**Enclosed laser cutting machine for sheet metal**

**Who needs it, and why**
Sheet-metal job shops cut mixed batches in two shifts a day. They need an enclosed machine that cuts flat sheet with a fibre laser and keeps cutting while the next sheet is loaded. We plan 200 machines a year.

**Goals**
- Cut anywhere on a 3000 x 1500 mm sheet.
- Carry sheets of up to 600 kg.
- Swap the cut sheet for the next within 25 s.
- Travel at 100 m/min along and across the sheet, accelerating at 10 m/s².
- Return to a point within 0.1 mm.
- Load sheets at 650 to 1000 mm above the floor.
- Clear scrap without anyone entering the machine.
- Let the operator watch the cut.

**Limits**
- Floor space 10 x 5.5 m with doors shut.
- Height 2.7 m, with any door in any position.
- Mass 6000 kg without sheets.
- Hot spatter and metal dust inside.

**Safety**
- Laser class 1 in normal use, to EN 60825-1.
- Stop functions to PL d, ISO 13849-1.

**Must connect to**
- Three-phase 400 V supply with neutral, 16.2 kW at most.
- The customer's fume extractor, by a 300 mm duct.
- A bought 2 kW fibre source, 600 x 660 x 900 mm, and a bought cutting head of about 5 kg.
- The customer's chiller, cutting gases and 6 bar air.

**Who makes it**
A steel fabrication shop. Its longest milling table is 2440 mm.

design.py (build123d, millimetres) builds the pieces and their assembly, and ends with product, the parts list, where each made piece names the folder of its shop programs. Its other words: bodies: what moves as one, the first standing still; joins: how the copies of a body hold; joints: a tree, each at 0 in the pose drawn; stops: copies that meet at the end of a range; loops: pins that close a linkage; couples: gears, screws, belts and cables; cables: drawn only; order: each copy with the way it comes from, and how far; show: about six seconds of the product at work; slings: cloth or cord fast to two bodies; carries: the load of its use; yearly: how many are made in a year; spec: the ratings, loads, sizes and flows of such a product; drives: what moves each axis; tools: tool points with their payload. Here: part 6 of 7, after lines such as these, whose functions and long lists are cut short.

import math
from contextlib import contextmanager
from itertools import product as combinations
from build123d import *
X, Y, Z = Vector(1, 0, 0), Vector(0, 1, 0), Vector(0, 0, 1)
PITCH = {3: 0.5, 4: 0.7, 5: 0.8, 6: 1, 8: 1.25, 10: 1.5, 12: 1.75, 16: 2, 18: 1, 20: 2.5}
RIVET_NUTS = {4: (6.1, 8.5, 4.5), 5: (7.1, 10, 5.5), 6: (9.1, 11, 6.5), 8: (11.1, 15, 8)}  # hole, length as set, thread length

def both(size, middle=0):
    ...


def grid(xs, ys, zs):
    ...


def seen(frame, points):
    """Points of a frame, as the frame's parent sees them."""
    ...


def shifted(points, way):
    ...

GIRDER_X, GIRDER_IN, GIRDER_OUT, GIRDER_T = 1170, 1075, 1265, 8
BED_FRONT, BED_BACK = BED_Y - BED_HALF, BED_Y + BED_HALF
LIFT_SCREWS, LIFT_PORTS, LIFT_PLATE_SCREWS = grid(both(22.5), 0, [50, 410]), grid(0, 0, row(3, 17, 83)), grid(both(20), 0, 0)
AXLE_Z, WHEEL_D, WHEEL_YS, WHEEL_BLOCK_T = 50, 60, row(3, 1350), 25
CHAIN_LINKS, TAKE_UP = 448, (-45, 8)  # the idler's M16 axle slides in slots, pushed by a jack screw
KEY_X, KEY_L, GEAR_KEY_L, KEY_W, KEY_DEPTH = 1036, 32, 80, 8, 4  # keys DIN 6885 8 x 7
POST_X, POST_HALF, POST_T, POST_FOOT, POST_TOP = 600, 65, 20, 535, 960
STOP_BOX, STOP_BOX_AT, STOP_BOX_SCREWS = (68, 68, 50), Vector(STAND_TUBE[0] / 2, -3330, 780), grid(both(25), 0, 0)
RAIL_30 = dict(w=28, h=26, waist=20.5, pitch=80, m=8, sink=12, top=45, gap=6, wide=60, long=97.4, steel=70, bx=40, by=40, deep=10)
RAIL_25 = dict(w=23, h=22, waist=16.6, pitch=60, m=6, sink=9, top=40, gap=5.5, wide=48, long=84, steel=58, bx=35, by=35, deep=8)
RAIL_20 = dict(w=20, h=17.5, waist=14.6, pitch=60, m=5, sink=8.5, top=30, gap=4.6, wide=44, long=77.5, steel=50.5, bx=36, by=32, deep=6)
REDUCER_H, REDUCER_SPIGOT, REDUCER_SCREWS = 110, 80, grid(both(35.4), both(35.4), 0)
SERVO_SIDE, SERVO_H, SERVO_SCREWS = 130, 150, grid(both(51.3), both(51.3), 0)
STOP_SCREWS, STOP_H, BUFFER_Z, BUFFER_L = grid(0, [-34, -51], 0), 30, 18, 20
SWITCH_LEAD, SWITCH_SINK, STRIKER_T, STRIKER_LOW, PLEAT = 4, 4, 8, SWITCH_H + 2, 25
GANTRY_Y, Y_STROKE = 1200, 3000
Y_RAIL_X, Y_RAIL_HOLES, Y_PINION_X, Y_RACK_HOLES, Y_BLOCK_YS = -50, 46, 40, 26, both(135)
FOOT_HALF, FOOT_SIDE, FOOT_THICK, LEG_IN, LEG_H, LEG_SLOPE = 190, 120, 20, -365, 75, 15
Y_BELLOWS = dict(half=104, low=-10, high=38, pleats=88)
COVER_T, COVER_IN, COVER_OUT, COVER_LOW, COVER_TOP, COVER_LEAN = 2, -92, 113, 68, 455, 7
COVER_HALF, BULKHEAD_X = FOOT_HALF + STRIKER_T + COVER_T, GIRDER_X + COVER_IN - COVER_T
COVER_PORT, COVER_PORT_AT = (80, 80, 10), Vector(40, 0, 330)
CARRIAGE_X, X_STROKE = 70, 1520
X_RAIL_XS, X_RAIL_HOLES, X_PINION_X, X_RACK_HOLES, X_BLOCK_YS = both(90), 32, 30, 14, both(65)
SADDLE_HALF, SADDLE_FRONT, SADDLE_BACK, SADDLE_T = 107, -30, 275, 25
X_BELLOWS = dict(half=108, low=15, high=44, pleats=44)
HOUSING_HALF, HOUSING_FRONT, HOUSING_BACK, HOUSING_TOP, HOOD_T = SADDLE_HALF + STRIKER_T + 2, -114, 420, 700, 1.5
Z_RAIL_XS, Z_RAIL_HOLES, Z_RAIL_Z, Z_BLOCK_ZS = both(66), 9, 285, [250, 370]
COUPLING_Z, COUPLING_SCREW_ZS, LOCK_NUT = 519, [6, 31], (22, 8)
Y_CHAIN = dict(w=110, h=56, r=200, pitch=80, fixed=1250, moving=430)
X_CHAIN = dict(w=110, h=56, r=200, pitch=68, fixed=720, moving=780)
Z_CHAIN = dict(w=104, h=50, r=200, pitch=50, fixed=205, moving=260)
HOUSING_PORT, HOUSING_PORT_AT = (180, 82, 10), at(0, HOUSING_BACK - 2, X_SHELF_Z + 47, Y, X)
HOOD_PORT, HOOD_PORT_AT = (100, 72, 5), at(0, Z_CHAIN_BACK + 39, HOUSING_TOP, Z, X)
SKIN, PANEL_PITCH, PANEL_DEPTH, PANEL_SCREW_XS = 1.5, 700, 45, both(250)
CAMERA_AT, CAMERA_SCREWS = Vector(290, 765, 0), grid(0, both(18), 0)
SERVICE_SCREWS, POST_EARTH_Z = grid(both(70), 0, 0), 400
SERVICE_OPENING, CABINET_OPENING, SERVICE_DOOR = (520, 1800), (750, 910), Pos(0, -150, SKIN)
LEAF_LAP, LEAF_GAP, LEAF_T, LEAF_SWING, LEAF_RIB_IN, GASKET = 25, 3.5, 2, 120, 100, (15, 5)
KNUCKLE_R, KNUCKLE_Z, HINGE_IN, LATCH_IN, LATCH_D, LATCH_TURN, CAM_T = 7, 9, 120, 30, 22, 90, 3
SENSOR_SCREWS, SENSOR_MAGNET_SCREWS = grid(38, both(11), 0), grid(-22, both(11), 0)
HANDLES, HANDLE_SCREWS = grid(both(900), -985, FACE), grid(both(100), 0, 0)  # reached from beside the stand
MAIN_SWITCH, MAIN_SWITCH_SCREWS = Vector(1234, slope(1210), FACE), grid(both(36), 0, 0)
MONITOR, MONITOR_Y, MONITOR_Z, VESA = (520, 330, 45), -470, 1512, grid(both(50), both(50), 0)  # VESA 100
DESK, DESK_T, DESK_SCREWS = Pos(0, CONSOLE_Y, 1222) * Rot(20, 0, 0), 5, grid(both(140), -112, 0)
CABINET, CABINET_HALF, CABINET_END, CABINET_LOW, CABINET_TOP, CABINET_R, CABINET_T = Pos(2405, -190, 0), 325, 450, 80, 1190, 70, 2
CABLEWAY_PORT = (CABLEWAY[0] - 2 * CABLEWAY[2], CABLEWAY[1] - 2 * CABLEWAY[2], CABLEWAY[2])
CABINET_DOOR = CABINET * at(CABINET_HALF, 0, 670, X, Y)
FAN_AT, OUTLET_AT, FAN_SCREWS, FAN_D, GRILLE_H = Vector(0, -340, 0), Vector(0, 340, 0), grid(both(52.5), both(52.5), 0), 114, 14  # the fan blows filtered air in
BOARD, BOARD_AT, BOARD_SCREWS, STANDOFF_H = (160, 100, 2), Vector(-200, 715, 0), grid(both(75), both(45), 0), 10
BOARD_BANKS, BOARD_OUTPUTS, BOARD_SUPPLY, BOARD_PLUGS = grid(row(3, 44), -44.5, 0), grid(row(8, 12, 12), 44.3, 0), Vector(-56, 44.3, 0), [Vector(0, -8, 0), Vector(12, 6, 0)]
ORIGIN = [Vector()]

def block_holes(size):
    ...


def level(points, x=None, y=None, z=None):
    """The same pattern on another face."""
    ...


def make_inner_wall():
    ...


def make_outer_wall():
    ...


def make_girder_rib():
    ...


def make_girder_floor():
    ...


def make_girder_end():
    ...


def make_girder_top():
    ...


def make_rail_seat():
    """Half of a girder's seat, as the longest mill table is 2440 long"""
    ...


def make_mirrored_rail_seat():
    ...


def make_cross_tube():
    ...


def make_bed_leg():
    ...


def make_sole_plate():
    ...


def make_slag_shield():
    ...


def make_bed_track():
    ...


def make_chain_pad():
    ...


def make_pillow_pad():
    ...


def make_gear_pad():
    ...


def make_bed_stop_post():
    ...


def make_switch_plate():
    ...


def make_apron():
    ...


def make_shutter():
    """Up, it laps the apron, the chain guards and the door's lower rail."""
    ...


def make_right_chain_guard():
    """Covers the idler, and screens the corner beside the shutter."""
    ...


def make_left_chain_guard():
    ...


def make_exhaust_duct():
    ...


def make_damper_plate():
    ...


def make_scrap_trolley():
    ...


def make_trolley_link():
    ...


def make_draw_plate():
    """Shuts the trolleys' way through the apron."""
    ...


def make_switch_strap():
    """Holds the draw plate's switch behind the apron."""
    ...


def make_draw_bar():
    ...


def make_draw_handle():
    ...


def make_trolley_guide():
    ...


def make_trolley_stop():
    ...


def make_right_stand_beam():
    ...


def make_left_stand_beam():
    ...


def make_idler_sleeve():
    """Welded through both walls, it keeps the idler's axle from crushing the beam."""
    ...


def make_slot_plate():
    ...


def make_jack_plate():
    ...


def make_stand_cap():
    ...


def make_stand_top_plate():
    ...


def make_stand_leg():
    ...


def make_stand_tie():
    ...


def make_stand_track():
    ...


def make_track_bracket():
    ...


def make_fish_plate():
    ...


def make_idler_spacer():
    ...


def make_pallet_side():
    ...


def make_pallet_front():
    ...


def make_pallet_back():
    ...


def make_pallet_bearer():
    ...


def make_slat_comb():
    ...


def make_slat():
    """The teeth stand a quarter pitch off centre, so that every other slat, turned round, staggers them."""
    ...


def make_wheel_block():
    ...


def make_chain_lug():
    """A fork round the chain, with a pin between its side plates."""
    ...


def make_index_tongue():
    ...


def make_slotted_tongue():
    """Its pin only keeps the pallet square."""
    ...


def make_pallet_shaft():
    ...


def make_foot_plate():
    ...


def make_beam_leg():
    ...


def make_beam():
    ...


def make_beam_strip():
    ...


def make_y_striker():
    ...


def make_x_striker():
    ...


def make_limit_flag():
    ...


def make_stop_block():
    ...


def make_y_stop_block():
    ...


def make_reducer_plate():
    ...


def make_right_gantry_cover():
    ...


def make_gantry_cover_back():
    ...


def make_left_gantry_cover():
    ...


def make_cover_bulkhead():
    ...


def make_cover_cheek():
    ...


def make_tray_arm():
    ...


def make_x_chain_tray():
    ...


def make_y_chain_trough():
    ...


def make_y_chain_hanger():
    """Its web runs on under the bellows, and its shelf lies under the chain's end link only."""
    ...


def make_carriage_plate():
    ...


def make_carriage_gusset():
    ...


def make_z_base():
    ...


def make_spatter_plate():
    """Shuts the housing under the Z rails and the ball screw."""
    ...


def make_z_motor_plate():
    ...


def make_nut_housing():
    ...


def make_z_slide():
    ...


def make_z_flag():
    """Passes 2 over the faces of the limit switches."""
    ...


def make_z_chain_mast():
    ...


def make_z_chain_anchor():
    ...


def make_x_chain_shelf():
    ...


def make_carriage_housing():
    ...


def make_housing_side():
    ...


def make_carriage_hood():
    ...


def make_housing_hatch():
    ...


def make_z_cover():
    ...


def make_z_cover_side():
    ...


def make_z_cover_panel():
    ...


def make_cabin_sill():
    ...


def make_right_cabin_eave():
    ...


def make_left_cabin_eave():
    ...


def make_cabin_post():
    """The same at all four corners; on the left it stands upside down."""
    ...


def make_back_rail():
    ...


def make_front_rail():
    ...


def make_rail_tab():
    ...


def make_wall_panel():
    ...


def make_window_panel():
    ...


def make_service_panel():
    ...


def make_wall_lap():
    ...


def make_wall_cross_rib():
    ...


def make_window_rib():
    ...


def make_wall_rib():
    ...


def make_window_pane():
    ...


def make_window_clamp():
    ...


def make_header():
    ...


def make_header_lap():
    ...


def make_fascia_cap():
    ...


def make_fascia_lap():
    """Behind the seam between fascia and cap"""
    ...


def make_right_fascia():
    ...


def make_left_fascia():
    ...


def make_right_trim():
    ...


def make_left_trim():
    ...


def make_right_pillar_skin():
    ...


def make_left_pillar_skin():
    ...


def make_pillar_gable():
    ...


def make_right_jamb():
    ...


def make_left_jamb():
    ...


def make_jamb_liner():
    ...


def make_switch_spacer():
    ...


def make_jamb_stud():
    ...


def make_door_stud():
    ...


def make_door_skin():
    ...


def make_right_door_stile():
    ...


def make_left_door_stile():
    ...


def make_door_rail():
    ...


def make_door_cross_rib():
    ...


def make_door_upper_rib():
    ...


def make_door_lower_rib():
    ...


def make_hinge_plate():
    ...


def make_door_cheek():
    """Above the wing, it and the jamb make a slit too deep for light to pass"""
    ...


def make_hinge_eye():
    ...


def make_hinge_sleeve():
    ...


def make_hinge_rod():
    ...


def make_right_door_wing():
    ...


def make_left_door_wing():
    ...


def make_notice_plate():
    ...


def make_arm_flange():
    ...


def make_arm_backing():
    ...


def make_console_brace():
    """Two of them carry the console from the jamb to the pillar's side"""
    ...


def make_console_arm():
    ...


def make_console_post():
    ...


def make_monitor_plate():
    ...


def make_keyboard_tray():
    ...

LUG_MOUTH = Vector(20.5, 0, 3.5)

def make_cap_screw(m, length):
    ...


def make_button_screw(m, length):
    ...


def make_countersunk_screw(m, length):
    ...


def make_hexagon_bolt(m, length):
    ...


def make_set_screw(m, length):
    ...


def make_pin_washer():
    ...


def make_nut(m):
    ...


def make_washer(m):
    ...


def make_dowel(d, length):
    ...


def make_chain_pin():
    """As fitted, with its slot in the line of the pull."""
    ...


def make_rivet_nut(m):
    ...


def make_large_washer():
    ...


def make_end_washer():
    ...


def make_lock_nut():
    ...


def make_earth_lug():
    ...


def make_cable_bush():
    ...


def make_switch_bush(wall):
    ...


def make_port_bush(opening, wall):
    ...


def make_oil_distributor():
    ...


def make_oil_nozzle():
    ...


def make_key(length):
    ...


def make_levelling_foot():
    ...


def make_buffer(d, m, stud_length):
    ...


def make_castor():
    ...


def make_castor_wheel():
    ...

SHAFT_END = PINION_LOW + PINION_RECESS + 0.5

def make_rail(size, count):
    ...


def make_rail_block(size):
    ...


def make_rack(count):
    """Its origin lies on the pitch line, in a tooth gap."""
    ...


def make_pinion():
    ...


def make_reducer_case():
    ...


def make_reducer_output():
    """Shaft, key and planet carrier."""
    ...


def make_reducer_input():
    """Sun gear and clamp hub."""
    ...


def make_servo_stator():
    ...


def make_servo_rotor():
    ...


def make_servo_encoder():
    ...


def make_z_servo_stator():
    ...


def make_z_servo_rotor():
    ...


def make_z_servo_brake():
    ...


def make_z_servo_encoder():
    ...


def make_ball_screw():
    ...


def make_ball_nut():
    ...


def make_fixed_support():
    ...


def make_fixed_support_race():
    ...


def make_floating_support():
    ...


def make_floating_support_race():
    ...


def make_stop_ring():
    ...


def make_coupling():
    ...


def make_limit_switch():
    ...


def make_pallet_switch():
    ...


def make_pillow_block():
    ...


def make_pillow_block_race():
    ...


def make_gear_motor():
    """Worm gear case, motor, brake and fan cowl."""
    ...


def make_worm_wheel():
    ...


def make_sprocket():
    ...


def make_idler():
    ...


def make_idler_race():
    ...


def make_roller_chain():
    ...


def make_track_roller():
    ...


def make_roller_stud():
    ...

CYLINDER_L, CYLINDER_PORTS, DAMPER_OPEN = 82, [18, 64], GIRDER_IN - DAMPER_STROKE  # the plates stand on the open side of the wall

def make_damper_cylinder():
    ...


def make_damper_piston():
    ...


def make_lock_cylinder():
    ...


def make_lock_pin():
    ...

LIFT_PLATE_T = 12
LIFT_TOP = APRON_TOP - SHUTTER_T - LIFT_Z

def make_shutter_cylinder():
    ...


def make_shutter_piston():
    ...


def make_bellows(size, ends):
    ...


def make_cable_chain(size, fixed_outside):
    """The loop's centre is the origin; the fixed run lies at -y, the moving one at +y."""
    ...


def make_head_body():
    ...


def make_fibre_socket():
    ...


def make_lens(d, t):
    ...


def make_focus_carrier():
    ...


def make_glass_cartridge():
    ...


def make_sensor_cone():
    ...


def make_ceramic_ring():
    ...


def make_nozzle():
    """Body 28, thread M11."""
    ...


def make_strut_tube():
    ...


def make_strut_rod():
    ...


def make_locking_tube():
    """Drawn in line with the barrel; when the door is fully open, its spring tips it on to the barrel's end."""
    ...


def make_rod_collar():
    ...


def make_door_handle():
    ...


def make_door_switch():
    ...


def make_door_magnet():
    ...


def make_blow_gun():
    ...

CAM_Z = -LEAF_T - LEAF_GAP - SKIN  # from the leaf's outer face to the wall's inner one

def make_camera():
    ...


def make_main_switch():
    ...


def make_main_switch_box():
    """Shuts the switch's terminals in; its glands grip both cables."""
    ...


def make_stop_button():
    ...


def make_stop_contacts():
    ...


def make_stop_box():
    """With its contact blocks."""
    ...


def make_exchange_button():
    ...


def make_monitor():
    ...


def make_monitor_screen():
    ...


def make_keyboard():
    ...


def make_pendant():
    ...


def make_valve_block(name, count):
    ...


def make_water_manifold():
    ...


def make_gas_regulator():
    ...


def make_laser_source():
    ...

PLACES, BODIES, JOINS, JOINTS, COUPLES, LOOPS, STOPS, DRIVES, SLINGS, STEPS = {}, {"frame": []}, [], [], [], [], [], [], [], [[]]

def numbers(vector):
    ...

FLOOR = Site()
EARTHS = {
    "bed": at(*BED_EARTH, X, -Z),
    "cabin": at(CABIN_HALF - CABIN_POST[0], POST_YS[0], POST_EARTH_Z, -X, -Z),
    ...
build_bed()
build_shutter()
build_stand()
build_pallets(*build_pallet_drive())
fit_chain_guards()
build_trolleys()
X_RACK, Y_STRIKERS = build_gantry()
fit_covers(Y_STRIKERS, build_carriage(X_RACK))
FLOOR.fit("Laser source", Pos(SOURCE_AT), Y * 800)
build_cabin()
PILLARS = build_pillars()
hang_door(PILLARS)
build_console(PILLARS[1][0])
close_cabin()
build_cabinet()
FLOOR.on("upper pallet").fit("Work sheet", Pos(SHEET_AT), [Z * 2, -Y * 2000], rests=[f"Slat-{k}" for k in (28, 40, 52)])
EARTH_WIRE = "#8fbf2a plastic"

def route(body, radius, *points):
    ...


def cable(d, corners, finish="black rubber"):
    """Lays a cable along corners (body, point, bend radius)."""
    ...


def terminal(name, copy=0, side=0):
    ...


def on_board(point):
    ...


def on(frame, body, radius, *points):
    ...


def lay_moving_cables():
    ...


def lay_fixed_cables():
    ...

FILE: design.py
def lay_cabinet_wires():
    gland = seen(CABINET, [Vector(100, CABINET_END, 160)])[0]
    end = terminal("Terminal row", 0, 285)
    cable(21, route("frame", 80, gland + Vector(0, 700, -149), gland + Vector(0, 350, -149), gland + Y * 150, gland - Y * 160, (gland.X, end.Y, end.Z), end))
    wires = [(10, ("Breaker row", 0, 20), ("Mains filter", 0, -20)), (10, ("Mains filter", 0, 20), ("Contactor", 0, -8)), (10, ("Contactor", 0, 8), ("Contactor", 1, -8))]
    wires += [(8, ("Contactor", 1, 8), drive) for drive in (("Servo drive", 0), ("Servo drive", 1), ("Servo drive", 2), ("Pallet inverter", 0, -20))]
    wires += [(5, ("Contactor", 1, 14), ("Breaker row", 0, 80)), (5, ("Breaker row", 0, 72), ("Z servo drive", 0))]  # one phase
    wires += [(4, ("Terminal row", 0, 160 + 8 * k), load) for k, load in enumerate((("Z servo drive", 0, 4), ("Power supply", 0, -60)))]  # neutral
    wires += [(6, ("Breaker row", 0, 60), ("Power supply", 0, -50)), (5, ("Safety relay", 0), ("Contactor", 0, 0)), (5, ("Safety relay", 0), ("Contactor", 1, 0))]
    wires += [(5, ("Power supply", 0, 20 + 8 * k), (name,)) for k, name in enumerate(("Controller", "Height controller", "Safety relay", "Relay row", "IO module"))]
    wires += [(4, ("Contactor", k, -16), ("Safety relay", 0, 18)) for k in range(2)]  # mirror contacts
    wires += [(4, ("Safety relay", 0, 12), drive) for drive in (("Servo drive", 0, -25), ("Servo drive", 1, -25), ("Servo drive", 2, -25), ("Z servo drive", 0, -4), ("Pallet inverter", 0, -28))]
    wires += [(6, ("Controller", 0, -40), device) for device in (("Servo drive", 0, 25), ("Servo drive", 1, 25), ("Servo drive", 2, 25), ("Z servo drive", 0, 12), ("Pallet inverter", 0, 20))]
    wires += [(5, ("Safety relay", 0), ("Controller", 0, -10)), (5, ("IO module", 0, 8), ("Controller", 0, 10)), (5, ("Height controller", 0, 15), ("Controller", 0, -30)), (5, ("Height controller", 0, -15), ("Z servo drive", 0, -12))]
    wires = [(d, terminal(*a), terminal(*b)) for d, a, b in wires]
    wires += [(5, terminal("Power supply", 0, 60), on_board(BOARD_SUPPLY)), (5, on_board(BOARD_OUTPUTS[7]), terminal("Relay row", 0, -80))] + [(6, terminal("Controller", 0, -50), on_board(plug)) for plug in BOARD_PLUGS]
    for k, (d, a, b) in enumerate(wires):
        x = CABINET.position.X + 25 + 2 * k
        cable(d, route("frame", 30, a, (x, a.Y, a.Z), (x + 50, (a.Y + b.Y) / 2, (a.Z + b.Z) / 2 - 60), (x, b.Y, b.Z), b), "grey plastic")
    lead_in = [LUG_MOUTH + Vector(150, 0, 60), LUG_MOUTH + X * 60, LUG_MOUTH]
    start = terminal("Terminal row", 0, 200)
    cable(6, route("frame", 30, start, start + X * 120, *seen(EARTHS["cabinet"], lead_in)), EARTH_WIRE)
    fan = seen(CABINET_DOOR, shifted(grid([-160, -60], 0, LEAF_GAP - 30), FAN_AT))
    for d, finish, start, end in ((6, EARTH_WIRE, terminal("Terminal row", 0, 212), seen(EARTHS["cabinet door"], lead_in)), (4, "black rubber", terminal("Power supply", 0, 75), fan)):
        loop = on(CABINET_DOOR, "frame", 60, (-330, -20, -160), (-330, -300, -120)) + on(CABINET_DOOR, "cabinet door", 60, (-330, -390, -45), (-230, -340, -45))  # slack at the hinges
        cable(d, route("frame", 30, start, (CABINET.position.X + 120, start.Y, start.Z)) + loop + route("cabinet door", 30, *end), finish)


lay_moving_cables()
lay_fixed_cables()
lay_cabinet_wires()


# ---------------------------------------------------------------- materials, finishes and bought parts
STEEL, SHEET_STEEL, ALLOY = "mild steel S235", "steel DC01", "aluminium 6061-T6"
RED, DARK, BLACK, GREY = "#e8402a paint", "#3a3d44 paint", "#17181a paint", "#a4a6ad paint"
MADE = [
    (STEEL, DARK, "Inner wall, Outer wall, Girder rib, Girder floor, Girder top, Girder end, Rail seat, Mirrored rail seat, Cross tube, Bed leg, Sole plate, Slag shield, Bed track, Pillow pad, Gear pad, Bed stop post, Exhaust duct"),
    (STEEL, DARK, "Apron, Switch strap, Switch plate, Trolley guide, Trolley stop, Trolley link, Draw plate, Draw bar, Draw handle"),
    (SHEET_STEEL, DARK, "Shutter, Right chain guard, Left chain guard"),
    ("acetal (POM)", "black plastic", "Chain pad"),
    (STEEL, DARK, "Scrap trolley, Damper plate, Fish plate, Stand top plate, Stand track, Track bracket, Tray arm, Y chain hanger, Z chain mast, X chain shelf, Keyboard tray"),
    (STEEL, RED, "Right stand beam, Left stand beam, Idler sleeve, Slot plate, Jack plate, Stand cap, Stand leg, Stand tie, Z chain anchor"),
    (STEEL, "#6d6966 paint", "Pallet side, Pallet front, Pallet back, Pallet bearer, Slat comb, Wheel block, Chain lug"),
    ("structural steel S355", "#6d6966 paint", "Index tongue, Slotted tongue"),
    (STEEL, "#b0a8a2 steel", "Slat"),
    (STEEL, "zinc steel", "Stop block, Y stop block, Idler spacer, Z flag, Spatter plate, Backplate"),
    ("structural steel S355", "zinc steel", "Y striker, X striker"),
    ("structural steel S355", DARK, "Jamb stud, Door stud"),
    ("steel C45", "bright steel", "Pallet shaft, Hinge rod"),
    ("aluminium 6063-T6", GREY, "Beam"),
    ("aluminium 6063-T6", RED, "Beam strip"),
    (ALLOY, GREY, "Beam leg"),
    (ALLOY, "anodised aluminium", "Foot plate, Reducer plate, Carriage plate, Carriage gusset, Z base, Z motor plate, Nut housing, Z slide, Switch spacer"),
    (SHEET_STEEL, DARK, "Right gantry cover, Left gantry cover, Gantry cover back, Cover bulkhead, X chain tray, Y chain trough, Carriage housing, Housing side, Z cover panel"),
    (SHEET_STEEL, RED, "Cover cheek, Carriage hood, Housing hatch, Z cover, Z cover side, Right trim, Left trim, Right pillar skin, Left pillar skin, Right door wing, Left door wing, Cabinet shell, Cabinet wall, Cabinet frame, Cabinet floor"),
    (STEEL, DARK, "Cabin sill, Right cabin eave, Left cabin eave, Cabin post, Back rail, Front rail, Rail tab, Wall rib, Roof rib, Wall cross rib, Window rib, Service door rib, Pillar gable, Right jamb, Left jamb, Arm backing, Console brace"),
    (SHEET_STEEL, DARK, "Wall panel, Roof panel, Window panel, Service panel, Door panel, Service door, Wall lap, Roof lap, Header, Header lap, Fascia cap, Fascia lap, Jamb liner, Door cheek, Right fascia, Left fascia, Door skin"),
    (STEEL, DARK, "Right door stile, Left door stile, Door rail, Door cross rib, Door upper rib, Door lower rib, Hinge plate, Hinge eye, Hinge sleeve, Window clamp"),
    (STEEL, DARK, "Arm flange, Console arm, Console post, Monitor plate"),
    (STEEL, RED, "Cabinet skid, Cabinet carrier, Cableway"),
    (SHEET_STEEL, BLACK, "Cabinet panel, Cabinet door"),
    (STEEL, BLACK, "Cabinet door rib"),
    ("ABS", "white plastic", "Notice plate"),
    ("FR4", "green", "Terminal board"),
    (SHEET_STEEL, "zinc steel", "Limit flag"),
]
STANDARDS = {"Cap screw": "ISO4762", "Button screw": "ISO7380", "Countersunk screw": "ISO10642", "Hexagon bolt": "ISO4017", "Nut": "ISO4032", "Washer": "ISO7089"}
STANDARDS |= {"Thread lock screw": "ISO7380", "Thread lock cap screw": "ISO4762", "Thread lock set screw": "ISO4026"}  # with a locking patch


def threads(points, way, m, depth, male=False, pitch=None):
    return [{"male": male, "d": m, "pitch": pitch or PITCH[m], "from": numbers(p), "to": numbers(p + way * depth)} for p in points]


def bought(title, material, finish, **parts):
    """The parts of one bought unit, each with its grams, or with its grams and further words."""
    entries = {name.replace("_", " "): part if isinstance(part, tuple) else (part, {}) for name, part in parts.items()}
    return {name: {"bought": title, "material": material, "finish": finish, "grams": grams, **more} for name, (grams, more) in entries.items()}


def with_threads(grams, *sets, **more):
    return grams, {"threads": sum(sets, []), **more}


def runner(size, grams):
    return with_threads(grams, threads(level(block_holes(size), z=size["top"]), -Z, size["m"], size["deep"]))


GLASS = {"material": "glass", "finish": "clear"}
BOUGHT = [
    {"Dowel": {"bought": "ISO2338 8x20"}},
    bought("slotted spring pin ISO 8752 6 x 40, heavy duty, 26.04 kN", "spring steel", "oiled spring steel", Chain_pin=5.289),
    bought("self-adhesive nylon board post 10 x 10", "PA6", "white plastic", Board_post=0.8),
    bought("large washer ISO7093 M16, 50 x 3", "mild steel", "zinc steel", Large_washer=41),
    bought("large washer ISO7093 M10, 30 x 2.5", "mild steel", "zinc steel", End_washer=12),
    bought("bearing lock nut M12 x 1 with a hole for a set screw", "steel C45", "blackened steel",
           Lock_nut=with_threads(14, threads(ORIGIN, Z, 12, LOCK_NUT[1], False, 1), threads(grid(0, -LOCK_NUT[0] / 2, LOCK_NUT[1] / 2), Y, 4, 5))),
    bought("bare ring terminal 10 mm2, M6", "copper, tinned", "tin", Earth_lug=3.6),
    *[bought(f"blind rivet nut M{m}, reduced head, steel, as set", "steel", "zinc steel", **{f"Rivet_nut_M{m}": with_threads(grams, threads([-Z * length], Z, m, thread))})
      for (m, (_, length, thread)), grams in zip(RIVET_NUTS.items(), (1.1, 1.6, 3.4, 6))],
    bought("parallel key DIN6885 A 8 x 7 x 32", "steel C45", "steel", Sprocket_key=13),
    bought("parallel key DIN6885 A 8 x 7 x 80", "steel C45", "steel", Gear_key=34),
    bought("large washer ISO7093 M4, 12 x 1", "mild steel", "zinc steel", Pin_washer=0.8),
    bought("male-female hexagon standoff M3 x 10 + 6", "brass", "brass", Standoff=with_threads(2, threads(ORIGIN, -Z, 3, 6, True), threads([Z * STANDOFF_H], -Z, 3, 7))),
    bought("steel levelling foot M20 x 100, base 120, 2000 kg", "steel", "zinc steel", Levelling_foot=with_threads(2000, threads([Z * 42], Z, 20, 88, True))),
    bought("weld-on fixed castor, steel wheel 64, 100 kg", "steel", "zinc steel", Castor=280, Castor_wheel=420),
    bought("rubber buffer 20 x 20, stud M6", "rubber", "black rubber", Axis_buffer=with_threads(14, threads(ORIGIN, -Z, 6, 18, True))),
    bought("rubber buffer 40 x 40, stud M8", "rubber", "black rubber", Pallet_buffer=with_threads(75, threads(ORIGIN, -Z, 8, POST_T, True))),
    bought("rubber cable bush for a 30 hole", "rubber", "black rubber", Cable_bush=9),
    bought("rubber cable bush for a 14 hole, 8 panel", "rubber", "black rubber", Girder_bush=2),
    bought("rubber cable bush for a 14 hole, 2 panel", "rubber", "black rubber", Bulkhead_bush=1),
    *[bought(f"rubber edge bush for an opening {w} x {h}", "rubber", "black rubber", **{name: grams})
      for name, (w, h, _), grams in (("Cover_bush", COVER_PORT, 6), ("Housing_bush", HOUSING_PORT, 9), ("Hood_bush", HOOD_PORT, 6), ("Cableway_bush", CABLEWAY_PORT, 14))],
    bought("oil distributor with 6 metering valves and an unmetered through port, for 4 mm tube", "brass", "brass", Oil_distributor=110),
    bought("oil drip nozzle for 4 mm tube, stud M5", "brass", "brass", Oil_nozzle=with_threads(6, threads(ORIGIN, -Z, 5, 6, True))),
    bought("rubber stop ring 17 x 28 x 20", "rubber", "black rubber", Stop_ring=9),
    bought("profile rail 30, 3680 long", "bearing steel", "ground steel", Y_rail=16500),
    bought("profile rail 25, 1920 long", "bearing steel", "ground steel", X_rail=6200),
    bought("profile rail 20, 540 long", "bearing steel", "ground steel", Z_rail=1190),
    bought("profile rail ball carriage 30, preloaded, 38.7 kN", "bearing steel", "ground steel", Y_block=runner(RAIL_30, 880)),
    bought("profile rail ball carriage 25, preloaded, 26.5 kN", "bearing steel", "ground steel", X_block=runner(RAIL_25, 510)),
    bought("profile rail ball carriage 20, preloaded, 17.8 kN", "bearing steel", "ground steel", Z_block=runner(RAIL_20, 300)),
    bought("helical rack and pinion set, module 2, 30 teeth, hardened and ground", "steel C45", "ground steel", Y_rack=13100, X_rack=7050, Pinion=600),
    bought("planetary reducer 115, 5:1, 5 arcmin, 195 N m", "steel", "grey steel", Reducer_output=with_threads(1400, threads([Z * SHAFT_END], Z, 10, 22)), Reducer_input=310,
           Reducer_case=with_threads(4700, threads(REDUCER_SCREWS, Z, 8, 16), threads(level(SERVO_SCREWS, z=REDUCER_H), -Z, 8, 16))),
    bought("AC servo motor 130, 400 V 1.3 kW, 8.3 N m, 23 bit encoder", "aluminium", "black paint", Servo_stator=4700, Servo_rotor=2200, Servo_encoder=(200, {"finish": "black plastic"})),
    bought("AC servo motor 60, 230 V 400 W, 1.27 N m, 24 V brake, 23 bit encoder", "aluminium", "black paint", Z_servo_stator=800, Z_servo_rotor=350, Z_servo_brake=480, Z_servo_encoder=(70, {"finish": "black plastic"})),
    bought("ball screw and nut 16 x 10, thread 415 long, 10.8 kN", "bearing steel", "bright steel", Ball_nut=240, Ball_screw=with_threads(680, threads([Z * COUPLING_Z], -Z, 12, 14, True, 1))),
    bought("fixed support BK12 with paired angular contact bearings", "steel", "blackened steel", Fixed_support=330, Fixed_support_race=70),
    bought("floating support BF12 with ball bearing", "steel", "blackened steel", Floating_support=280, Floating_support_race=30),
    bought("jaw coupling 30 x 37, bores 10 and 14", "aluminium", "aluminium", Coupling=with_threads(52, threads(grid(0, -15, COUPLING_SCREW_ZS[0]), Y, 4, 10), threads(grid(0, -15, COUPLING_SCREW_ZS[1]), Y, 4, 8))),
    bought("flat inductive limit switch 24 V PNP, 5 mm", "PBT-GF30", "yellow plastic", Limit_switch=25),
    bought("inductive switch M18, 24 V PNP, 12 mm", "brass", "nickel", Pallet_switch=with_threads(70, threads(ORIGIN, -Z, 18, 40, True))),
    bought("cast pillow bearing for a 25 shaft, 14 kN", "cast iron", "green paint", Pillow_block=715, Pillow_block_race=(86, {"finish": "bright steel"})),
    bought("worm gear motor 40:1 with brake, 400 V 0.75 kW, hollow shaft 25", "aluminium", "#5a7fa8 paint", Gear_motor=17500, Worm_wheel=(2500, {"finish": "steel"})),
    bought("sprocket 12B-1, 25 teeth, bore 25, keyway 8", "steel C45", "blackened steel", Sprocket=with_threads(1900, threads(grid(30, 0, 20), -X, 8, 14.2))),
    bought("idler sprocket 12B-1, 25 teeth, with sealed ball bearing, bore 16", "steel C45", "blackened steel", Idler=1400, Idler_race=60),
    bought(f"roller chain 12B-1, simplex, {CHAIN_LINKS} pitches", "steel", "grey steel", Roller_chain=9800),
    bought("flanged stud track roller 60, sealed bearing, stud M20 with a locking patch", "bearing steel", "steel", Track_roller=610, Roller_stud=with_threads(200, threads(ORIGIN, -Z, 20, WHEEL_BLOCK_T - 1, True))),
    bought("compact air cylinder 40 x 40, long rod, inside thread M8", "aluminium", "aluminium", Damper_cylinder=520, Damper_piston=with_threads(430, threads(grid(DAMPER_OPEN - GIRDER_OUT, 0, 0), X, 8, 16), finish="chrome")),
    bought("air locating cylinder 40 x 35, hardened taper pin 20, two reed switches 24 V", "aluminium", "aluminium", Lock_cylinder=650, Lock_pin=(260, {"material": "bearing steel", "finish": "ground steel"})),
    bought("guided air cylinder 32 x 400, with a coded safety switch 24 V at the end of its stroke", "aluminium", "aluminium", Shutter_cylinder=4300,
           Shutter_piston=with_threads(3600, threads(level(LIFT_PLATE_SCREWS, z=LIFT_TOP), -Z, 6, LIFT_PLATE_T), material="steel", finish="chrome")),
    *[bought(f"flame-resistant {name.lower().replace('_', ' ')}", "fabric", "#8f8b86 fabric", **{name: grams}) for name, grams in dict(Front_way_bellows=600, Rear_way_bellows=800, Right_beam_bellows=350, Left_beam_bellows=370).items()],
    *[bought(f"cable chain {size['w']} x {size['h']}, R{size['r']}, {round(size['fixed'] + size['moving'] + math.pi * size['r'], -1):.0f} long", "PA6", "#b4b8bc plastic", **{name: (grams, {"flexible": True})})
      for name, size, grams in (("Y_cable_chain", Y_CHAIN, 3600), ("X_cable_chain", X_CHAIN, 3400), ("Z_cable_chain", Z_CHAIN, 1500))],
    bought("fibre laser cutting head 3 kW, 24 V focus motor, f 100/150, capacitive height sensor", "aluminium", "#eceae6 paint", Head_body=3300, Glass_cartridge=230, Sensor_cone=560,
           Fibre_socket=(450, {"finish": "steel"}), Focus_carrier=35, Ceramic_ring=(30, {"material": "ceramic"}), Nozzle=(45, {"material": "copper", "finish": "copper"}),
           Collimator_lens=(20, GLASS), Focus_lens=(20, GLASS), Protective_glass=(10, GLASS)),
    bought("gas spring with eyes 10/22, stroke 200, length 504, 1100 N, the left one with a locking tube for 2.5 kN", "stainless steel", "bright steel", Strut_tube=209, Strut_rod=175, Locking_tube=204),
    bought("laser safety window 680 x 490 x 5, OD 6+ at 1064 to 1080 nm, certified to EN 60825-4, drilled", "acrylic", "#2f5a35 clear", Window_pane=1980),
    bought("set collar DIN705 A 25", "steel", "zinc steel", Rod_collar=with_threads(93, threads([-Z * 20], Z, 8, 7.5))),
    bought("bridge handle 200, M8", "aluminium", "black paint", Door_handle=with_threads(300, threads(grid(both(HANDLE_SCREWS[0].X), 0, 0), Z, 8, 18))),
    bought("coded magnetic safety switch 24 V, 2 NC, 8 mm", "PBT-GF30", "white plastic", Door_switch=70),
    bought("coded magnet for a safety switch", "PBT-GF30", "white plastic", Door_magnet=30),
    bought("blow gun with a magnet in its grip", "PA6", "#6fae98 plastic", Blow_gun=160),
    bought("coded magnetic safety switch with tapped holes, 24 V, 2 NC, 8 mm", "PBT-GF30", "white plastic", Service_switch=with_threads(70, threads(level(SENSOR_SCREWS, z=-SKIN), -Z, 4, 12))),
    bought("coded magnet with tapped holes, for a safety switch", "PBT-GF30", "white plastic", Service_magnet=with_threads(35, threads(level(SENSOR_MAGNET_SCREWS, z=LEAF_GAP), -Z, 4, 9))),
    bought("cabinet hinge 60 with a screw-on foot, a weld-on flap and a stop at 120 degrees", "steel", DARK, Hinge_foot=210, Hinge_flap=50),

    bought("lockable quarter-turn latch with a friction ring, 22 hole", "zinc", "black paint", Latch_housing=with_threads(25, threads(ORIGIN, -Z, LATCH_D, -CAM_Z - 0.1, True, 1.5)),
           Latch_knob=with_threads(85, threads([Z * (CAM_Z - CAM_T + 0.2)], Z, 6, 13.8))),
    bought("latch nut M22 x 1.5", "steel", "zinc steel", Latch_nut=with_threads(8, threads(ORIGIN, -Z, LATCH_D, 4, False, 1.5))),
    bought("two-ended latch cam 45, square 8", "steel", "zinc steel", Latch_cam=36),
    *[bought(f"self-adhesive EPDM foam gasket 15 x 5, for an opening {w} x {h}", "foam", "black rubber", **{name: grams})
      for name, (w, h), grams in (("Service_door_gasket", SERVICE_OPENING, 50), ("Cabinet_door_gasket", CABINET_OPENING, 35))],
    bought("self-adhesive rubber wall collar for a 300 duct", "rubber", "black rubber", Duct_collar=130),
    bought("rubber cable entry plate with membranes, IP65, for an opening 196 x 76", "rubber", "black rubber", Cable_entry_plate=160),
    bought("camera 24 V 4 W", "aluminium", "white paint", Camera=with_threads(450, threads(CAMERA_SCREWS, -Z, 5, 9))),
    bought("main switch 3-pole 400 V 63 A", "PA6", "#b9bab4 plastic", Main_switch=330),
    bought("rear box for a main switch, IP65, with two cable glands", "PC", "grey plastic", Main_switch_box=with_threads(220, threads(MAIN_SWITCH_SCREWS, -Z, 4, 12))),
    bought("emergency stop button 22 mm, 40 mm head, twist release", "PA6", "red plastic", Stop_button=with_threads(35, threads(ORIGIN, -Z, 22, 18, True, 1.5))),
    bought("contact block 2 NC with ring nut, 24 V 6 A", "PA6", "black plastic", Stop_contacts=with_threads(40, threads(ORIGIN, -Z, 22, 20, False, 1.5))),
    bought("emergency stop box with contact blocks 2 NC, 24 V 6 A, IP65", "PC", "yellow plastic", Stop_box=with_threads(150, threads([Z * STOP_BOX[2]], -Z, 22, 20, False, 1.5))),
    bought("push button 22 mm, spring return", "PA6", "#7d93a8 plastic", Exchange_button=with_threads(15, threads(ORIGIN, -Z, 22, 18, True, 1.5))),
    bought("contact block 2 NO with ring nut, 24 V 6 A", "PA6", "black plastic", Exchange_contacts=with_threads(40, threads(ORIGIN, -Z, 22, 20, False, 1.5))),
    bought("22 inch monitor 24 V 25 W, VESA 100", "ABS", "black plastic", Monitor=with_threads(2600, threads(VESA, Z, 4, 10)), Monitor_screen=(700, {"material": "glass", "finish": "#dcd8e4 plastic"})),
    bought("industrial USB keyboard", "ABS", "#74777c plastic", Keyboard=with_threads(900, threads(DESK_SCREWS, Z, 4, 12))),
    bought("wireless pendant with magnet back", "ABS", "#c8402f plastic", Pendant=150),
    *[bought(title, "PC", finish, **{name: grams}) for name, title, finish, grams in (
        ("Servo_drive", "servo drive 400 V 1.5 kW, 5.4 A, 14 A peak, safe torque off", "#d8d8d2 plastic", 2000),
        ("Z_servo_drive", "servo drive 230 V 400 W, 2.8 A, 9.3 A peak, safe torque off", "#d8d8d2 plastic", 1000),
        ("Pallet_inverter", "inverter 400 V 0.75 kW, 2.4 A, brake output, safe torque off", "black plastic", 1100),
        ("Height_controller", "capacitive height controller 24 V 10 W", "grey plastic", 700),
        ("Controller", "CNC computer with motion card 24 V 40 W", "grey plastic", 1800),
        ("Power_supply", "enclosed power supply 230 V to 24 V 14.6 A, 350 W", "aluminium", 760),
        ("Safety_relay", "configurable safety relay 24 V 5 W, PL e, 8 two-channel inputs, feedback loop, instant and delayed outputs", "yellow plastic", 350),
        ("IO_module", "fieldbus module 24 V 3 W, 8 inputs, 8 outputs 0.5 A, one output 0 to 10 V", "grey plastic", 250),
        ("Contactor", "contactor 3-pole 400 V 25 A with a mirror contact, coil 24 V", "grey plastic", 450),
        ("Breaker_row", "circuit breakers on a rail, 400 V, 63 A, 32 A, 20 A and two of 6 A", "white plastic", 1300),
        ("Mains_filter", "mains filter 3-phase 400 V 30 A", "aluminium", 1200),
        ("Relay_row", "relay module 24 V, 8 relays 6 A", "#3565b0 plastic", 450),
        ("Terminal_row", "terminal blocks with earth terminals on a rail, 400 V 63 A", "grey plastic", 1100),
        ("Wire_duct", "slotted wiring duct 40 x 60, 660 long", "grey plastic", 200))],
    bought("axial fan 120 x 120 x 38, 24 V 6 W", "PBT-GF30", "black plastic", Cabinet_fan=with_threads(260, threads(FAN_SCREWS, -Z, 4, 12))),
    bought("filter grille 150 x 150 with mat, IP54, for a 120 fan", "ABS", "black plastic", Filter_grille=190, Filter_mat=(6, {"material": "felt", "finish": "white fabric"})),
    bought("cable gland M40 x 1.5, cable 19 to 28 mm", "PA6", "grey plastic", Mains_gland=with_threads(55, threads(ORIGIN, -Z, 40, 12, True, 1.5))),
    bought("gland lock nut M40 x 1.5", "PA6", "grey plastic", Gland_nut=with_threads(5, threads(ORIGIN, Z, 40, 5, False, 1.5))),
    *[bought(title, "aluminium", "aluminium", **{name: with_threads(grams, threads(SERVICE_SCREWS, -Z, 5, 14))}) for name, title, grams in (
        ("Gas_valve_block", "solenoid valve block for oxygen, nitrogen and air, with pressure switch, 24 V 8 W, 30 bar", 2100),
        ("Damper_valve_block", "air valve block, four 5/2 valves, a closed-centre 5/3 valve and a plain outlet, 24 V 12 W, 6 bar", 1900),
        ("Gas_regulator", "proportional gas regulator 0.1 to 25 bar, 0 to 10 V, 24 V 8 W, cleaned for oxygen", 1800),
        ("Water_manifold", "cooling water manifold for head and source, with flow switch", 1100),
        ("Oil_pump", "central oil pump 24 V 20 W, 2 litres", 3200))],
    bought("fibre laser source 2 kW, 400 V 6.5 kW, water cooled, sealed IP54, two-channel interlock input PL d", "steel", "#d5d6d2 paint", Laser_source=150000),
]
PIECES = {name: {"folder": name.lower().replace(" ", "_"), "material": material, "finish": finish} for material, finish, names in MADE for name in names.split(", ")}
PIECES |= {name: {"bought": f"{STANDARDS[kind]} M{size}"} for name in PLACES for kind, _, size in [name.rpartition(" M")] if kind in STANDARDS}
PIECES |= {name: entry for unit in BOUGHT for name, entry in unit.items()}
PIECES["Work sheet"] = {"bought": "stainless sheet 1250 x 1500 x 1.5", "material": "stainless steel 304", "finish": "chrome", "grams": 22200, "prop": True}


def copies(name, piece):
    return [place * piece for place in PLACES[name]]


if __name__ == "__main__":
    assembly = Compound(children=[
        *copies("Girder floor", make_girder_floor()),  # Girder floor
        *copies("Inner wall", make_inner_wall()),  # Inner wall
        *copies("Girder rib", make_girder_rib()),  # Girder rib
        *copies("Outer wall", make_outer_wall()),  # Outer wall
        *copies("Girder top", make_girder_top()),  # Girder top
        *copies("Rail seat", make_rail_seat()),  # Rail seat
        *copies("Mirrored rail seat", make_mirrored_rail_seat()),  # Mirrored rail seat
        *copies("Girder end", make_girder_end()),  # Girder end
        *copies("Bed track", make_bed_track()),  # Bed track
        *copies("Bed leg", make_bed_leg()),  # Bed leg
        *copies("Sole plate", make_sole_plate()),  # Sole plate
        *copies("Levelling foot", make_levelling_foot()),  # Levelling foot
        *copies("Nut M20", make_nut(20)),  # Nut M20
        *copies("Cross tube", make_cross_tube()),  # Cross tube
        *copies("Slag shield", make_slag_shield()),  # Slag shield
        *copies("Trolley stop", make_trolley_stop()),  # Trolley stop
        *copies("Trolley guide", make_trolley_guide()),  # Trolley guide
        *copies("Apron", make_apron()),  # Apron
        *copies("Switch strap", make_switch_strap()),  # Switch strap
        *copies("Chain pad", make_chain_pad()),  # Chain pad
        *copies("Countersunk screw M5x16", make_countersunk_screw(5, 16)),  # Countersunk screw M5x16
        *copies("Girder bush", make_switch_bush(GIRDER_T)),  # Girder bush
        *copies("Earth lug", make_earth_lug()),  # Earth lug
        *copies("Button screw M6x10", make_button_screw(6, 10)),  # Button screw M6x10
        *copies("Pillow pad", make_pillow_pad()),  # Pillow pad
        *copies("Gear pad", make_gear_pad()),  # Gear pad
        *copies("Bed stop post", make_bed_stop_post()),  # Bed stop post
        *copies("Switch plate", make_switch_plate()),  # Switch plate
        *copies("Pallet buffer", make_buffer(40, 8, POST_T)),  # Pallet buffer
        *copies("Pallet switch", make_pallet_switch()),  # Pallet switch
        *copies("Lock cylinder", make_lock_cylinder()),  # Lock cylinder
        *copies("Lock pin", make_lock_pin()),  # Lock pin
        *copies("Cap screw M6x65", make_cap_screw(6, 65)),  # Cap screw M6x65
        *copies("Exhaust duct", make_exhaust_duct()),  # Exhaust duct
        *copies("Damper cylinder", make_damper_cylinder()),  # Damper cylinder
        *copies("Damper piston", make_damper_piston()),  # Damper piston
        *copies("Cap screw M6x90", make_cap_screw(6, 90)),  # Cap screw M6x90
        *copies("Damper plate", make_damper_plate()),  # Damper plate
        *copies("Thread lock screw M8x16", make_button_screw(8, 16)),  # Thread lock screw M8x16
        *copies("Shutter cylinder", make_shutter_cylinder()),  # Shutter cylinder
        *copies("Shutter piston", make_shutter_piston()),  # Shutter piston
        *copies("Cap screw M6x45", make_cap_screw(6, 45)),  # Cap screw M6x45
        *copies("Shutter", make_shutter()),  # Shutter
        *copies("Thread lock screw M6x12", make_button_screw(6, 12)),  # Thread lock screw M6x12
        *copies("Right stand beam", make_right_stand_beam()),  # Right stand beam
        *copies("Idler sleeve", make_idler_sleeve()),  # Idler sleeve
        *copies("Slot plate", make_slot_plate()),  # Slot plate
        *copies("Jack plate", make_jack_plate()),  # Jack plate
        *copies("Hexagon bolt M16x200", make_hexagon_bolt(16, 200)),  # Hexagon bolt M16x200
        *copies("Nut M16", make_nut(16)),  # Nut M16
        *copies("Stand cap", make_stand_cap()),  # Stand cap
        *copies("Stand top plate", make_stand_top_plate()),  # Stand top plate
        *copies("Stand track", make_stand_track()),  # Stand track
        *copies("Track bracket", make_track_bracket()),  # Track bracket
        *copies("Stand leg", make_stand_leg()),  # Stand leg
        *copies("Rivet nut M8", make_rivet_nut(8)),  # Rivet nut M8
        *copies("Left stand beam", make_left_stand_beam()),  # Left stand beam
        *copies("Stand tie", make_stand_tie()),  # Stand tie
        *copies("Fish plate", make_fish_plate()),  # Fish plate
        *copies("Button screw M8x16", make_button_screw(8, 16)),  # Button screw M8x16
        *copies("Button screw M8x25", make_button_screw(8, 25)),  # Button screw M8x25
        *copies("Stop box", make_stop_box()),  # Stop box
        *copies("Cap screw M5x10", make_cap_screw(5, 10)),  # Cap screw M5x10
        *copies("Stop button", make_stop_button()),  # Stop button
        *copies("Pallet shaft", make_pallet_shaft()),  # Pallet shaft
        *copies("Gear key", make_key(GEAR_KEY_L)),  # Gear key
        *copies("Gear motor", make_gear_motor()),  # Gear motor
        *copies("Worm wheel", make_worm_wheel()),  # Worm wheel
        *copies("Pillow block", make_pillow_block()),  # Pillow block
        *copies("Pillow block race", make_pillow_block_race()),  # Pillow block race
        *copies("Sprocket key", make_key(KEY_L)),  # Sprocket key
        *copies("Sprocket", make_sprocket()),  # Sprocket
        *copies("Thread lock set screw M8x12", make_set_screw(8, 12)),  # Thread lock set screw M8x12
        *copies("Cap screw M8x20", make_cap_screw(8, 20)),  # Cap screw M8x20
        *copies("Washer M12", make_washer(12)),  # Washer M12
        *copies("Hexagon bolt M12x40", make_hexagon_bolt(12, 40)),  # Hexagon bolt M12x40
        *copies("Idler spacer", make_idler_spacer()),  # Idler spacer
        *copies("Idler", make_idler()),  # Idler
        *copies("Idler race", make_idler_race()),  # Idler race
        *copies("Large washer", make_large_washer()),  # Large washer
        *copies("Hexagon bolt M16x220", make_hexagon_bolt(16, 220)),  # Hexagon bolt M16x220
        *copies("Roller chain", make_roller_chain()),  # Roller chain
        *copies("Pallet side", make_pallet_side()),  # Pallet side
        *copies("Pallet front", make_pallet_front()),  # Pallet front
        *copies("Pallet back", make_pallet_back()),  # Pallet back
        *copies("Index tongue", make_index_tongue()),  # Index tongue
        *copies("Slotted tongue", make_slotted_tongue()),  # Slotted tongue
        *copies("Pallet bearer", make_pallet_bearer()),  # Pallet bearer
        *copies("Slat comb", make_slat_comb()),  # Slat comb
        *copies("Wheel block", make_wheel_block()),  # Wheel block
        *copies("Roller stud", make_roller_stud()),  # Roller stud
        *copies("Track roller", make_track_roller()),  # Track roller
        *copies("Slat", make_slat()),  # Slat
        *copies("Chain lug", make_chain_lug()),  # Chain lug
        *copies("Cap screw M8x35", make_cap_screw(8, 35)),  # Cap screw M8x35
        *copies("Nut M8", make_nut(8)),  # Nut M8
        *copies("Chain pin", make_chain_pin()),  # Chain pin
        *copies("Stop block", make_stop_block()),  # Stop block
        *copies("Cap screw M6x40", make_cap_screw(6, 40)),  # Cap screw M6x40
        *copies("Axis buffer", make_buffer(BUFFER_L, 6, 18)),  # Axis buffer
        *copies("Right chain guard", make_right_chain_guard()),  # Right chain guard
        *copies("Left chain guard", make_left_chain_guard()),  # Left chain guard
        *copies("Scrap trolley", make_scrap_trolley()),  # Scrap trolley
        *copies("Castor", make_castor()),  # Castor
        *copies("Castor wheel", make_castor_wheel()),  # Castor wheel
        *copies("Trolley link", make_trolley_link()),  # Trolley link
        *copies("Draw bar", make_draw_bar()),  # Draw bar
        *copies("Draw plate", make_draw_plate()),  # Draw plate
        *copies("Draw handle", make_draw_handle()),  # Draw handle
        *copies("Y rail", make_rail(RAIL_30, Y_RAIL_HOLES)),  # Y rail
        *copies("Cap screw M8x30", make_cap_screw(8, 30)),  # Cap screw M8x30
        *copies("Y block", make_rail_block(RAIL_30)),  # Y block
        *copies("Y rack", make_rack(Y_RACK_HOLES)),  # Y rack
        *copies("Cap screw M6x30", make_cap_screw(6, 30)),  # Cap screw M6x30
        *copies("Y stop block", make_y_stop_block()),  # Y stop block
        *copies("Cap screw M6x60", make_cap_screw(6, 60)),  # Cap screw M6x60
        *copies("Limit switch", make_limit_switch()),  # Limit switch
        *copies("Cap screw M3x12", make_cap_screw(3, 12)),  # Cap screw M3x12
        *copies("Beam", make_beam()),  # Beam
        *copies("Dowel", make_dowel(8, 20)),  # Dowel
        *copies("Beam leg", make_beam_leg()),  # Beam leg
        *copies("Foot plate", make_foot_plate()),  # Foot plate
        *copies("Oil nozzle", make_oil_nozzle()),  # Oil nozzle
        *copies("Cap screw M10x100", make_cap_screw(10, 100)),  # Cap screw M10x100
        *copies("X rail", make_rail(RAIL_25, X_RAIL_HOLES)),  # X rail
        *copies("Cap screw M6x25", make_cap_screw(6, 25)),  # Cap screw M6x25
        *copies("X rack", make_rack(X_RACK_HOLES)),  # X rack
        *copies("Beam strip", make_beam_strip()),  # Beam strip
        *copies("Thread lock screw M5x16", make_button_screw(5, 16)),  # Thread lock screw M5x16
        *copies("Oil distributor", make_oil_distributor()),  # Oil distributor
        *copies("Cap screw M5x25", make_cap_screw(5, 25)),  # Cap screw M5x25
        *copies("Reducer plate", make_reducer_plate()),  # Reducer plate
        *copies("Reducer case", make_reducer_case()),  # Reducer case
        *copies("Reducer output", make_reducer_output()),  # Reducer output
        *copies("Reducer input", make_reducer_input()),  # Reducer input
        *copies("Pinion", make_pinion()),  # Pinion
        *copies("End washer", make_end_washer()),  # End washer
        *copies("Thread lock screw M10x20", make_button_screw(10, 20)),  # Thread lock screw M10x20
        *copies("Servo stator", make_servo_stator()),  # Servo stator
        *copies("Servo rotor", make_servo_rotor()),  # Servo rotor
        *copies("Servo encoder", make_servo_encoder()),  # Servo encoder
        *copies("Cap screw M8x25", make_cap_screw(8, 25)),  # Cap screw M8x25
        *copies("Washer M8", make_washer(8)),  # Washer M8
        *copies("Y striker", make_y_striker()),  # Y striker
        *copies("Limit flag", make_limit_flag()),  # Limit flag
        *copies("Countersunk screw M6x20", make_countersunk_screw(6, 20)),  # Countersunk screw M6x20
        *copies("Tray arm", make_tray_arm()),  # Tray arm
        *copies("X chain tray", make_x_chain_tray()),  # X chain tray
        *copies("Thread lock screw M5x8", make_button_screw(5, 8)),  # Thread lock screw M5x8
        *copies("Y chain trough", make_y_chain_trough()),  # Y chain trough
        *copies("Y chain hanger", make_y_chain_hanger()),  # Y chain hanger
        *copies("Thread lock cap screw M8x20", make_cap_screw(8, 20)),  # Thread lock cap screw M8x20
        *copies("X block", make_rail_block(RAIL_25)),  # X block
        *copies("Carriage plate", make_carriage_plate()),  # Carriage plate
        *copies("Carriage gusset", make_carriage_gusset()),  # Carriage gusset
        *copies("X striker", make_x_striker()),  # X striker
        *copies("Z base", make_z_base()),  # Z base
        *copies("Z rail", make_rail(RAIL_20, Z_RAIL_HOLES)),  # Z rail
        *copies("Cap screw M5x20", make_cap_screw(5, 20)),  # Cap screw M5x20
        *copies("Z block", make_rail_block(RAIL_20)),  # Z block
        *copies("Ball screw", make_ball_screw()),  # Ball screw
        *copies("Ball nut", make_ball_nut()),  # Ball nut
        *copies("Nut housing", make_nut_housing()),  # Nut housing
        *copies("Thread lock cap screw M5x20", make_cap_screw(5, 20)),  # Thread lock cap screw M5x20
        *copies("Stop ring", make_stop_ring()),  # Stop ring
        *copies("Fixed support", make_fixed_support()),  # Fixed support
        *copies("Fixed support race", make_fixed_support_race()),  # Fixed support race
        *copies("Floating support", make_floating_support()),  # Floating support
        *copies("Floating support race", make_floating_support_race()),  # Floating support race
        *copies("Lock nut", make_lock_nut()),  # Lock nut
        *copies("Thread lock set screw M4x5", make_set_screw(4, 5)),  # Thread lock set screw M4x5
        *copies("Coupling", make_coupling()),  # Coupling
        *copies("Z motor plate", make_z_motor_plate()),  # Z motor plate
        *copies("Z servo stator", make_z_servo_stator()),  # Z servo stator
        *copies("Z servo rotor", make_z_servo_rotor()),  # Z servo rotor
        *copies("Z servo brake", make_z_servo_brake()),  # Z servo brake
        *copies("Z servo encoder", make_z_servo_encoder()),  # Z servo encoder
        *copies("Cap screw M5x16", make_cap_screw(5, 16)),  # Cap screw M5x16
        *copies("Thread lock set screw M4x8", make_set_screw(4, 8)),  # Thread lock set screw M4x8
        *copies("Spatter plate", make_spatter_plate()),  # Spatter plate
        *copies("Thread lock screw M5x10", make_button_screw(5, 10)),  # Thread lock screw M5x10
        *copies("Z slide", make_z_slide()),  # Z slide
        *copies("Cap screw M5x14", make_cap_screw(5, 14)),  # Cap screw M5x14
        *copies("Cap screw M6x20", make_cap_screw(6, 20)),  # Cap screw M6x20
        *copies("Z flag", make_z_flag()),  # Z flag
        *copies("Thread lock screw M4x10", make_button_screw(4, 10)),  # Thread lock screw M4x10
        *copies("Z chain mast", make_z_chain_mast()),  # Z chain mast
        *copies("Head body", make_head_body()),  # Head body
        *copies("Glass cartridge", make_glass_cartridge()),  # Glass cartridge
        *copies("Sensor cone", make_sensor_cone()),  # Sensor cone
        *copies("Ceramic ring", make_ceramic_ring()),  # Ceramic ring
        *copies("Nozzle", make_nozzle()),  # Nozzle
        *copies("Fibre socket", make_fibre_socket()),  # Fibre socket
        *copies("Collimator lens", make_lens(38, 8)),  # Collimator lens
        *copies("Protective glass", make_lens(37, 4)),  # Protective glass
        *copies("Focus lens", make_lens(38, 8)),  # Focus lens
        *copies("Focus carrier", make_focus_carrier()),  # Focus carrier
        *copies("Carriage housing", make_carriage_housing()),  # Carriage housing
        *copies("Housing side", make_housing_side()),  # Housing side
        *copies("Rivet nut M4", make_rivet_nut(4)),  # Rivet nut M4
        *copies("Housing bush", make_port_bush(HOUSING_PORT, 2)),  # Housing bush
        *copies("X chain shelf", make_x_chain_shelf()),  # X chain shelf
        *copies("Y cable chain", make_cable_chain(Y_CHAIN, True)),  # Y cable chain
        *copies("X cable chain", make_cable_chain(X_CHAIN, True)),  # X cable chain
        *copies("Nut M5", make_nut(5)),  # Nut M5
        *copies("Button screw M5x12", make_button_screw(5, 12)),  # Button screw M5x12
        *copies("Carriage hood", make_carriage_hood()),  # Carriage hood
        *copies("Hood bush", make_port_bush(HOOD_PORT, HOOD_T)),  # Hood bush
        *copies("Z chain anchor", make_z_chain_anchor()),  # Z chain anchor
        *copies("Z cable chain", make_cable_chain(Z_CHAIN, False)),  # Z cable chain
        *copies("Z cover", make_z_cover()),  # Z cover
        *copies("Z cover side", make_z_cover_side()),  # Z cover side
        *copies("Housing hatch", make_housing_hatch()),  # Housing hatch
        *copies("Z cover panel", make_z_cover_panel()),  # Z cover panel
        *copies("Right gantry cover", make_right_gantry_cover()),  # Right gantry cover
        *copies("Gantry cover back", make_gantry_cover_back()),  # Gantry cover back
        *copies("Cover bulkhead", make_cover_bulkhead()),  # Cover bulkhead
        *copies("Cover bush", make_port_bush(COVER_PORT, COVER_T)),  # Cover bush
        *copies("Bulkhead bush", make_switch_bush(COVER_T)),  # Bulkhead bush
        *copies("Cover cheek", make_cover_cheek()),  # Cover cheek
        *copies("Right beam bellows", make_bellows(X_BELLOWS, (-BULKHEAD_X, -CARRIAGE_X - SADDLE_HALF - STRIKER_T))),  # Right beam bellows
        *copies("Front way bellows", make_bellows(Y_BELLOWS, (BED_FRONT, GANTRY_Y - FOOT_HALF - STRIKER_T))),  # Front way bellows
        *copies("Rear way bellows", make_bellows(Y_BELLOWS, (GANTRY_Y + FOOT_HALF + STRIKER_T, BED_BACK))),  # Rear way bellows
        *copies("Left gantry cover", make_left_gantry_cover()),  # Left gantry cover
        *copies("Left beam bellows", make_bellows(X_BELLOWS, (SADDLE_HALF + STRIKER_T - CARRIAGE_X, BULKHEAD_X))),  # Left beam bellows
        *copies("Laser source", make_laser_source()),  # Laser source
        *copies("Cabin sill", make_cabin_sill()),  # Cabin sill
        *copies("Cabin post", make_cabin_post()),  # Cabin post
        *copies("Right cabin eave", make_right_cabin_eave()),  # Right cabin eave
        *copies("Rivet nut M5", make_rivet_nut(5)),  # Rivet nut M5
        *copies("Rivet nut M6", make_rivet_nut(6)),  # Rivet nut M6
        *copies("Left cabin eave", make_left_cabin_eave()),  # Left cabin eave
        *copies("Button screw M6x16", make_button_screw(6, 16)),  # Button screw M6x16
        *copies("Back rail", make_back_rail()),  # Back rail
        *copies("Rail tab", make_rail_tab()),  # Rail tab
        *copies("Front rail", make_front_rail()),  # Front rail
        *copies("Right pillar skin", make_right_pillar_skin()),  # Right pillar skin
        *copies("Pillar gable", make_pillar_gable()),  # Pillar gable
        *copies("Right jamb", make_right_jamb()),  # Right jamb
        *copies("Right fascia", make_right_fascia()),  # Right fascia
        *copies("Fascia cap", make_fascia_cap()),  # Fascia cap
        *copies("Fascia lap", make_fascia_lap()),  # Fascia lap
        *copies("Jamb liner", make_jamb_liner()),  # Jamb liner
        *copies("Jamb stud", make_jamb_stud()),  # Jamb stud
        *copies("Console brace", make_console_brace()),  # Console brace
        *copies("Arm backing", make_arm_backing()),  # Arm backing
        *copies("Cable bush", make_cable_bush()),  # Cable bush
        *copies("Main switch", make_main_switch()),  # Main switch
        *copies("Main switch box", make_main_switch_box()),  # Main switch box
        *copies("Button screw M4x16", make_button_screw(4, 16)),  # Button screw M4x16
        *copies("Right trim", make_right_trim()),  # Right trim
        *copies("Button screw M4x10", make_button_screw(4, 10)),  # Button screw M4x10
        *copies("Cap screw M6x16", make_cap_screw(6, 16)),  # Cap screw M6x16
        *copies("Switch spacer", make_switch_spacer()),  # Switch spacer
        *copies("Door switch", make_door_switch()),  # Door switch
        *copies("Cap screw M4x50", make_cap_screw(4, 50)),  # Cap screw M4x50
        *copies("Left pillar skin", make_left_pillar_skin()),  # Left pillar skin
        *copies("Left jamb", make_left_jamb()),  # Left jamb
        *copies("Left fascia", make_left_fascia()),  # Left fascia
        *copies("Left trim", make_left_trim()),  # Left trim
        *copies("Header", make_header()),  # Header
        *copies("Header lap", make_header_lap()),  # Header lap
        *copies("Door skin", make_door_skin()),  # Door skin
        *copies("Right door stile", make_right_door_stile()),  # Right door stile
        *copies("Left door stile", make_left_door_stile()),  # Left door stile
        *copies("Door rail", make_door_rail()),  # Door rail
        *copies("Door cross rib", make_door_cross_rib()),  # Door cross rib
        *copies("Door upper rib", make_door_upper_rib()),  # Door upper rib
        *copies("Door lower rib", make_door_lower_rib()),  # Door lower rib
        *copies("Hinge eye", make_hinge_eye()),  # Hinge eye
        *copies("Hinge plate", make_hinge_plate()),  # Hinge plate
        *copies("Door cheek", make_door_cheek()),  # Door cheek
        *copies("Hinge sleeve", make_hinge_sleeve()),  # Hinge sleeve
        *copies("Door stud", make_door_stud()),  # Door stud
        *copies("Right door wing", make_right_door_wing()),  # Right door wing
        *copies("Button screw M4x12", make_button_screw(4, 12)),  # Button screw M4x12
        *copies("Door magnet", make_door_magnet()),  # Door magnet
        *copies("Left door wing", make_left_door_wing()),  # Left door wing
        *copies("Window pane", make_window_pane()),  # Window pane
        *copies("Window clamp", make_window_clamp()),  # Window clamp
        *copies("Button screw M6x25", make_button_screw(6, 25)),  # Button screw M6x25
        *copies("Nut M6", make_nut(6)),  # Nut M6
        *copies("Door handle", make_door_handle()),  # Door handle
        *copies("Rod collar", make_rod_collar()),  # Rod collar
        *copies("Hinge rod", make_hinge_rod()),  # Hinge rod
        *copies("Thread lock set screw M8x8", make_set_screw(8, 8)),  # Thread lock set screw M8x8
        *copies("Cap screw M10x25", make_cap_screw(10, 25)),  # Cap screw M10x25
        *copies("Strut tube", make_strut_tube()),  # Strut tube
        *copies("Strut rod", make_strut_rod()),  # Strut rod
        *copies("Locking tube", make_locking_tube()),  # Locking tube
        *copies("Pin washer", make_pin_washer()),  # Pin washer
        *copies("Blow gun", make_blow_gun()),  # Blow gun
        *copies("Notice plate", make_notice_plate()),  # Notice plate
        *copies("Stop contacts", make_stop_contacts()),  # Stop contacts
        *copies("Exchange button", make_exchange_button()),  # Exchange button
        *copies("Exchange contacts", make_stop_contacts()),  # Exchange contacts
        *copies("Arm flange", make_arm_flange()),  # Arm flange
        *copies("Console arm", make_console_arm()),  # Console arm
        *copies("Console post", make_console_post()),  # Console post
        *copies("Monitor plate", make_monitor_plate()),  # Monitor plate
        *copies("Keyboard tray", make_keyboard_tray()),  # Keyboard tray
        *copies("Button screw M8x20", make_button_screw(8, 20)),  # Button screw M8x20
        *copies("Monitor", make_monitor()),  # Monitor
        *copies("Monitor screen", make_monitor_screen()),  # Monitor screen
        *copies("Keyboard", make_keyboard()),  # Keyboard
        *copies("Pendant", make_pendant()),  # Pendant
        *copies("Wall panel", make_wall_panel()),  # Wall panel
        *copies("Wall lap", make_wall_lap()),  # Wall lap
        *copies("Wall rib", make_wall_rib()),  # Wall rib
        *copies("Wall cross rib", make_wall_cross_rib()),  # Wall cross rib
        *copies("Window panel", make_window_panel()),  # Window panel
        *copies("Window rib", make_window_rib()),  # Window rib
        *copies("Camera", make_camera()),  # Camera
        *copies("Button screw M5x8", make_button_screw(5, 8)),  # Button screw M5x8
        *copies("Service panel", make_service_panel()),  # Service panel
        *copies("Gas regulator", make_gas_regulator()),  # Gas regulator
        *copies("Gas valve block", make_valve_block("Gas valve block", 3)),  # Gas valve block
        *copies("Water manifold", make_water_manifold()),  # Water manifold
        *copies("Damper valve block", make_valve_block("Damper valve block", 5)),  # Damper valve block
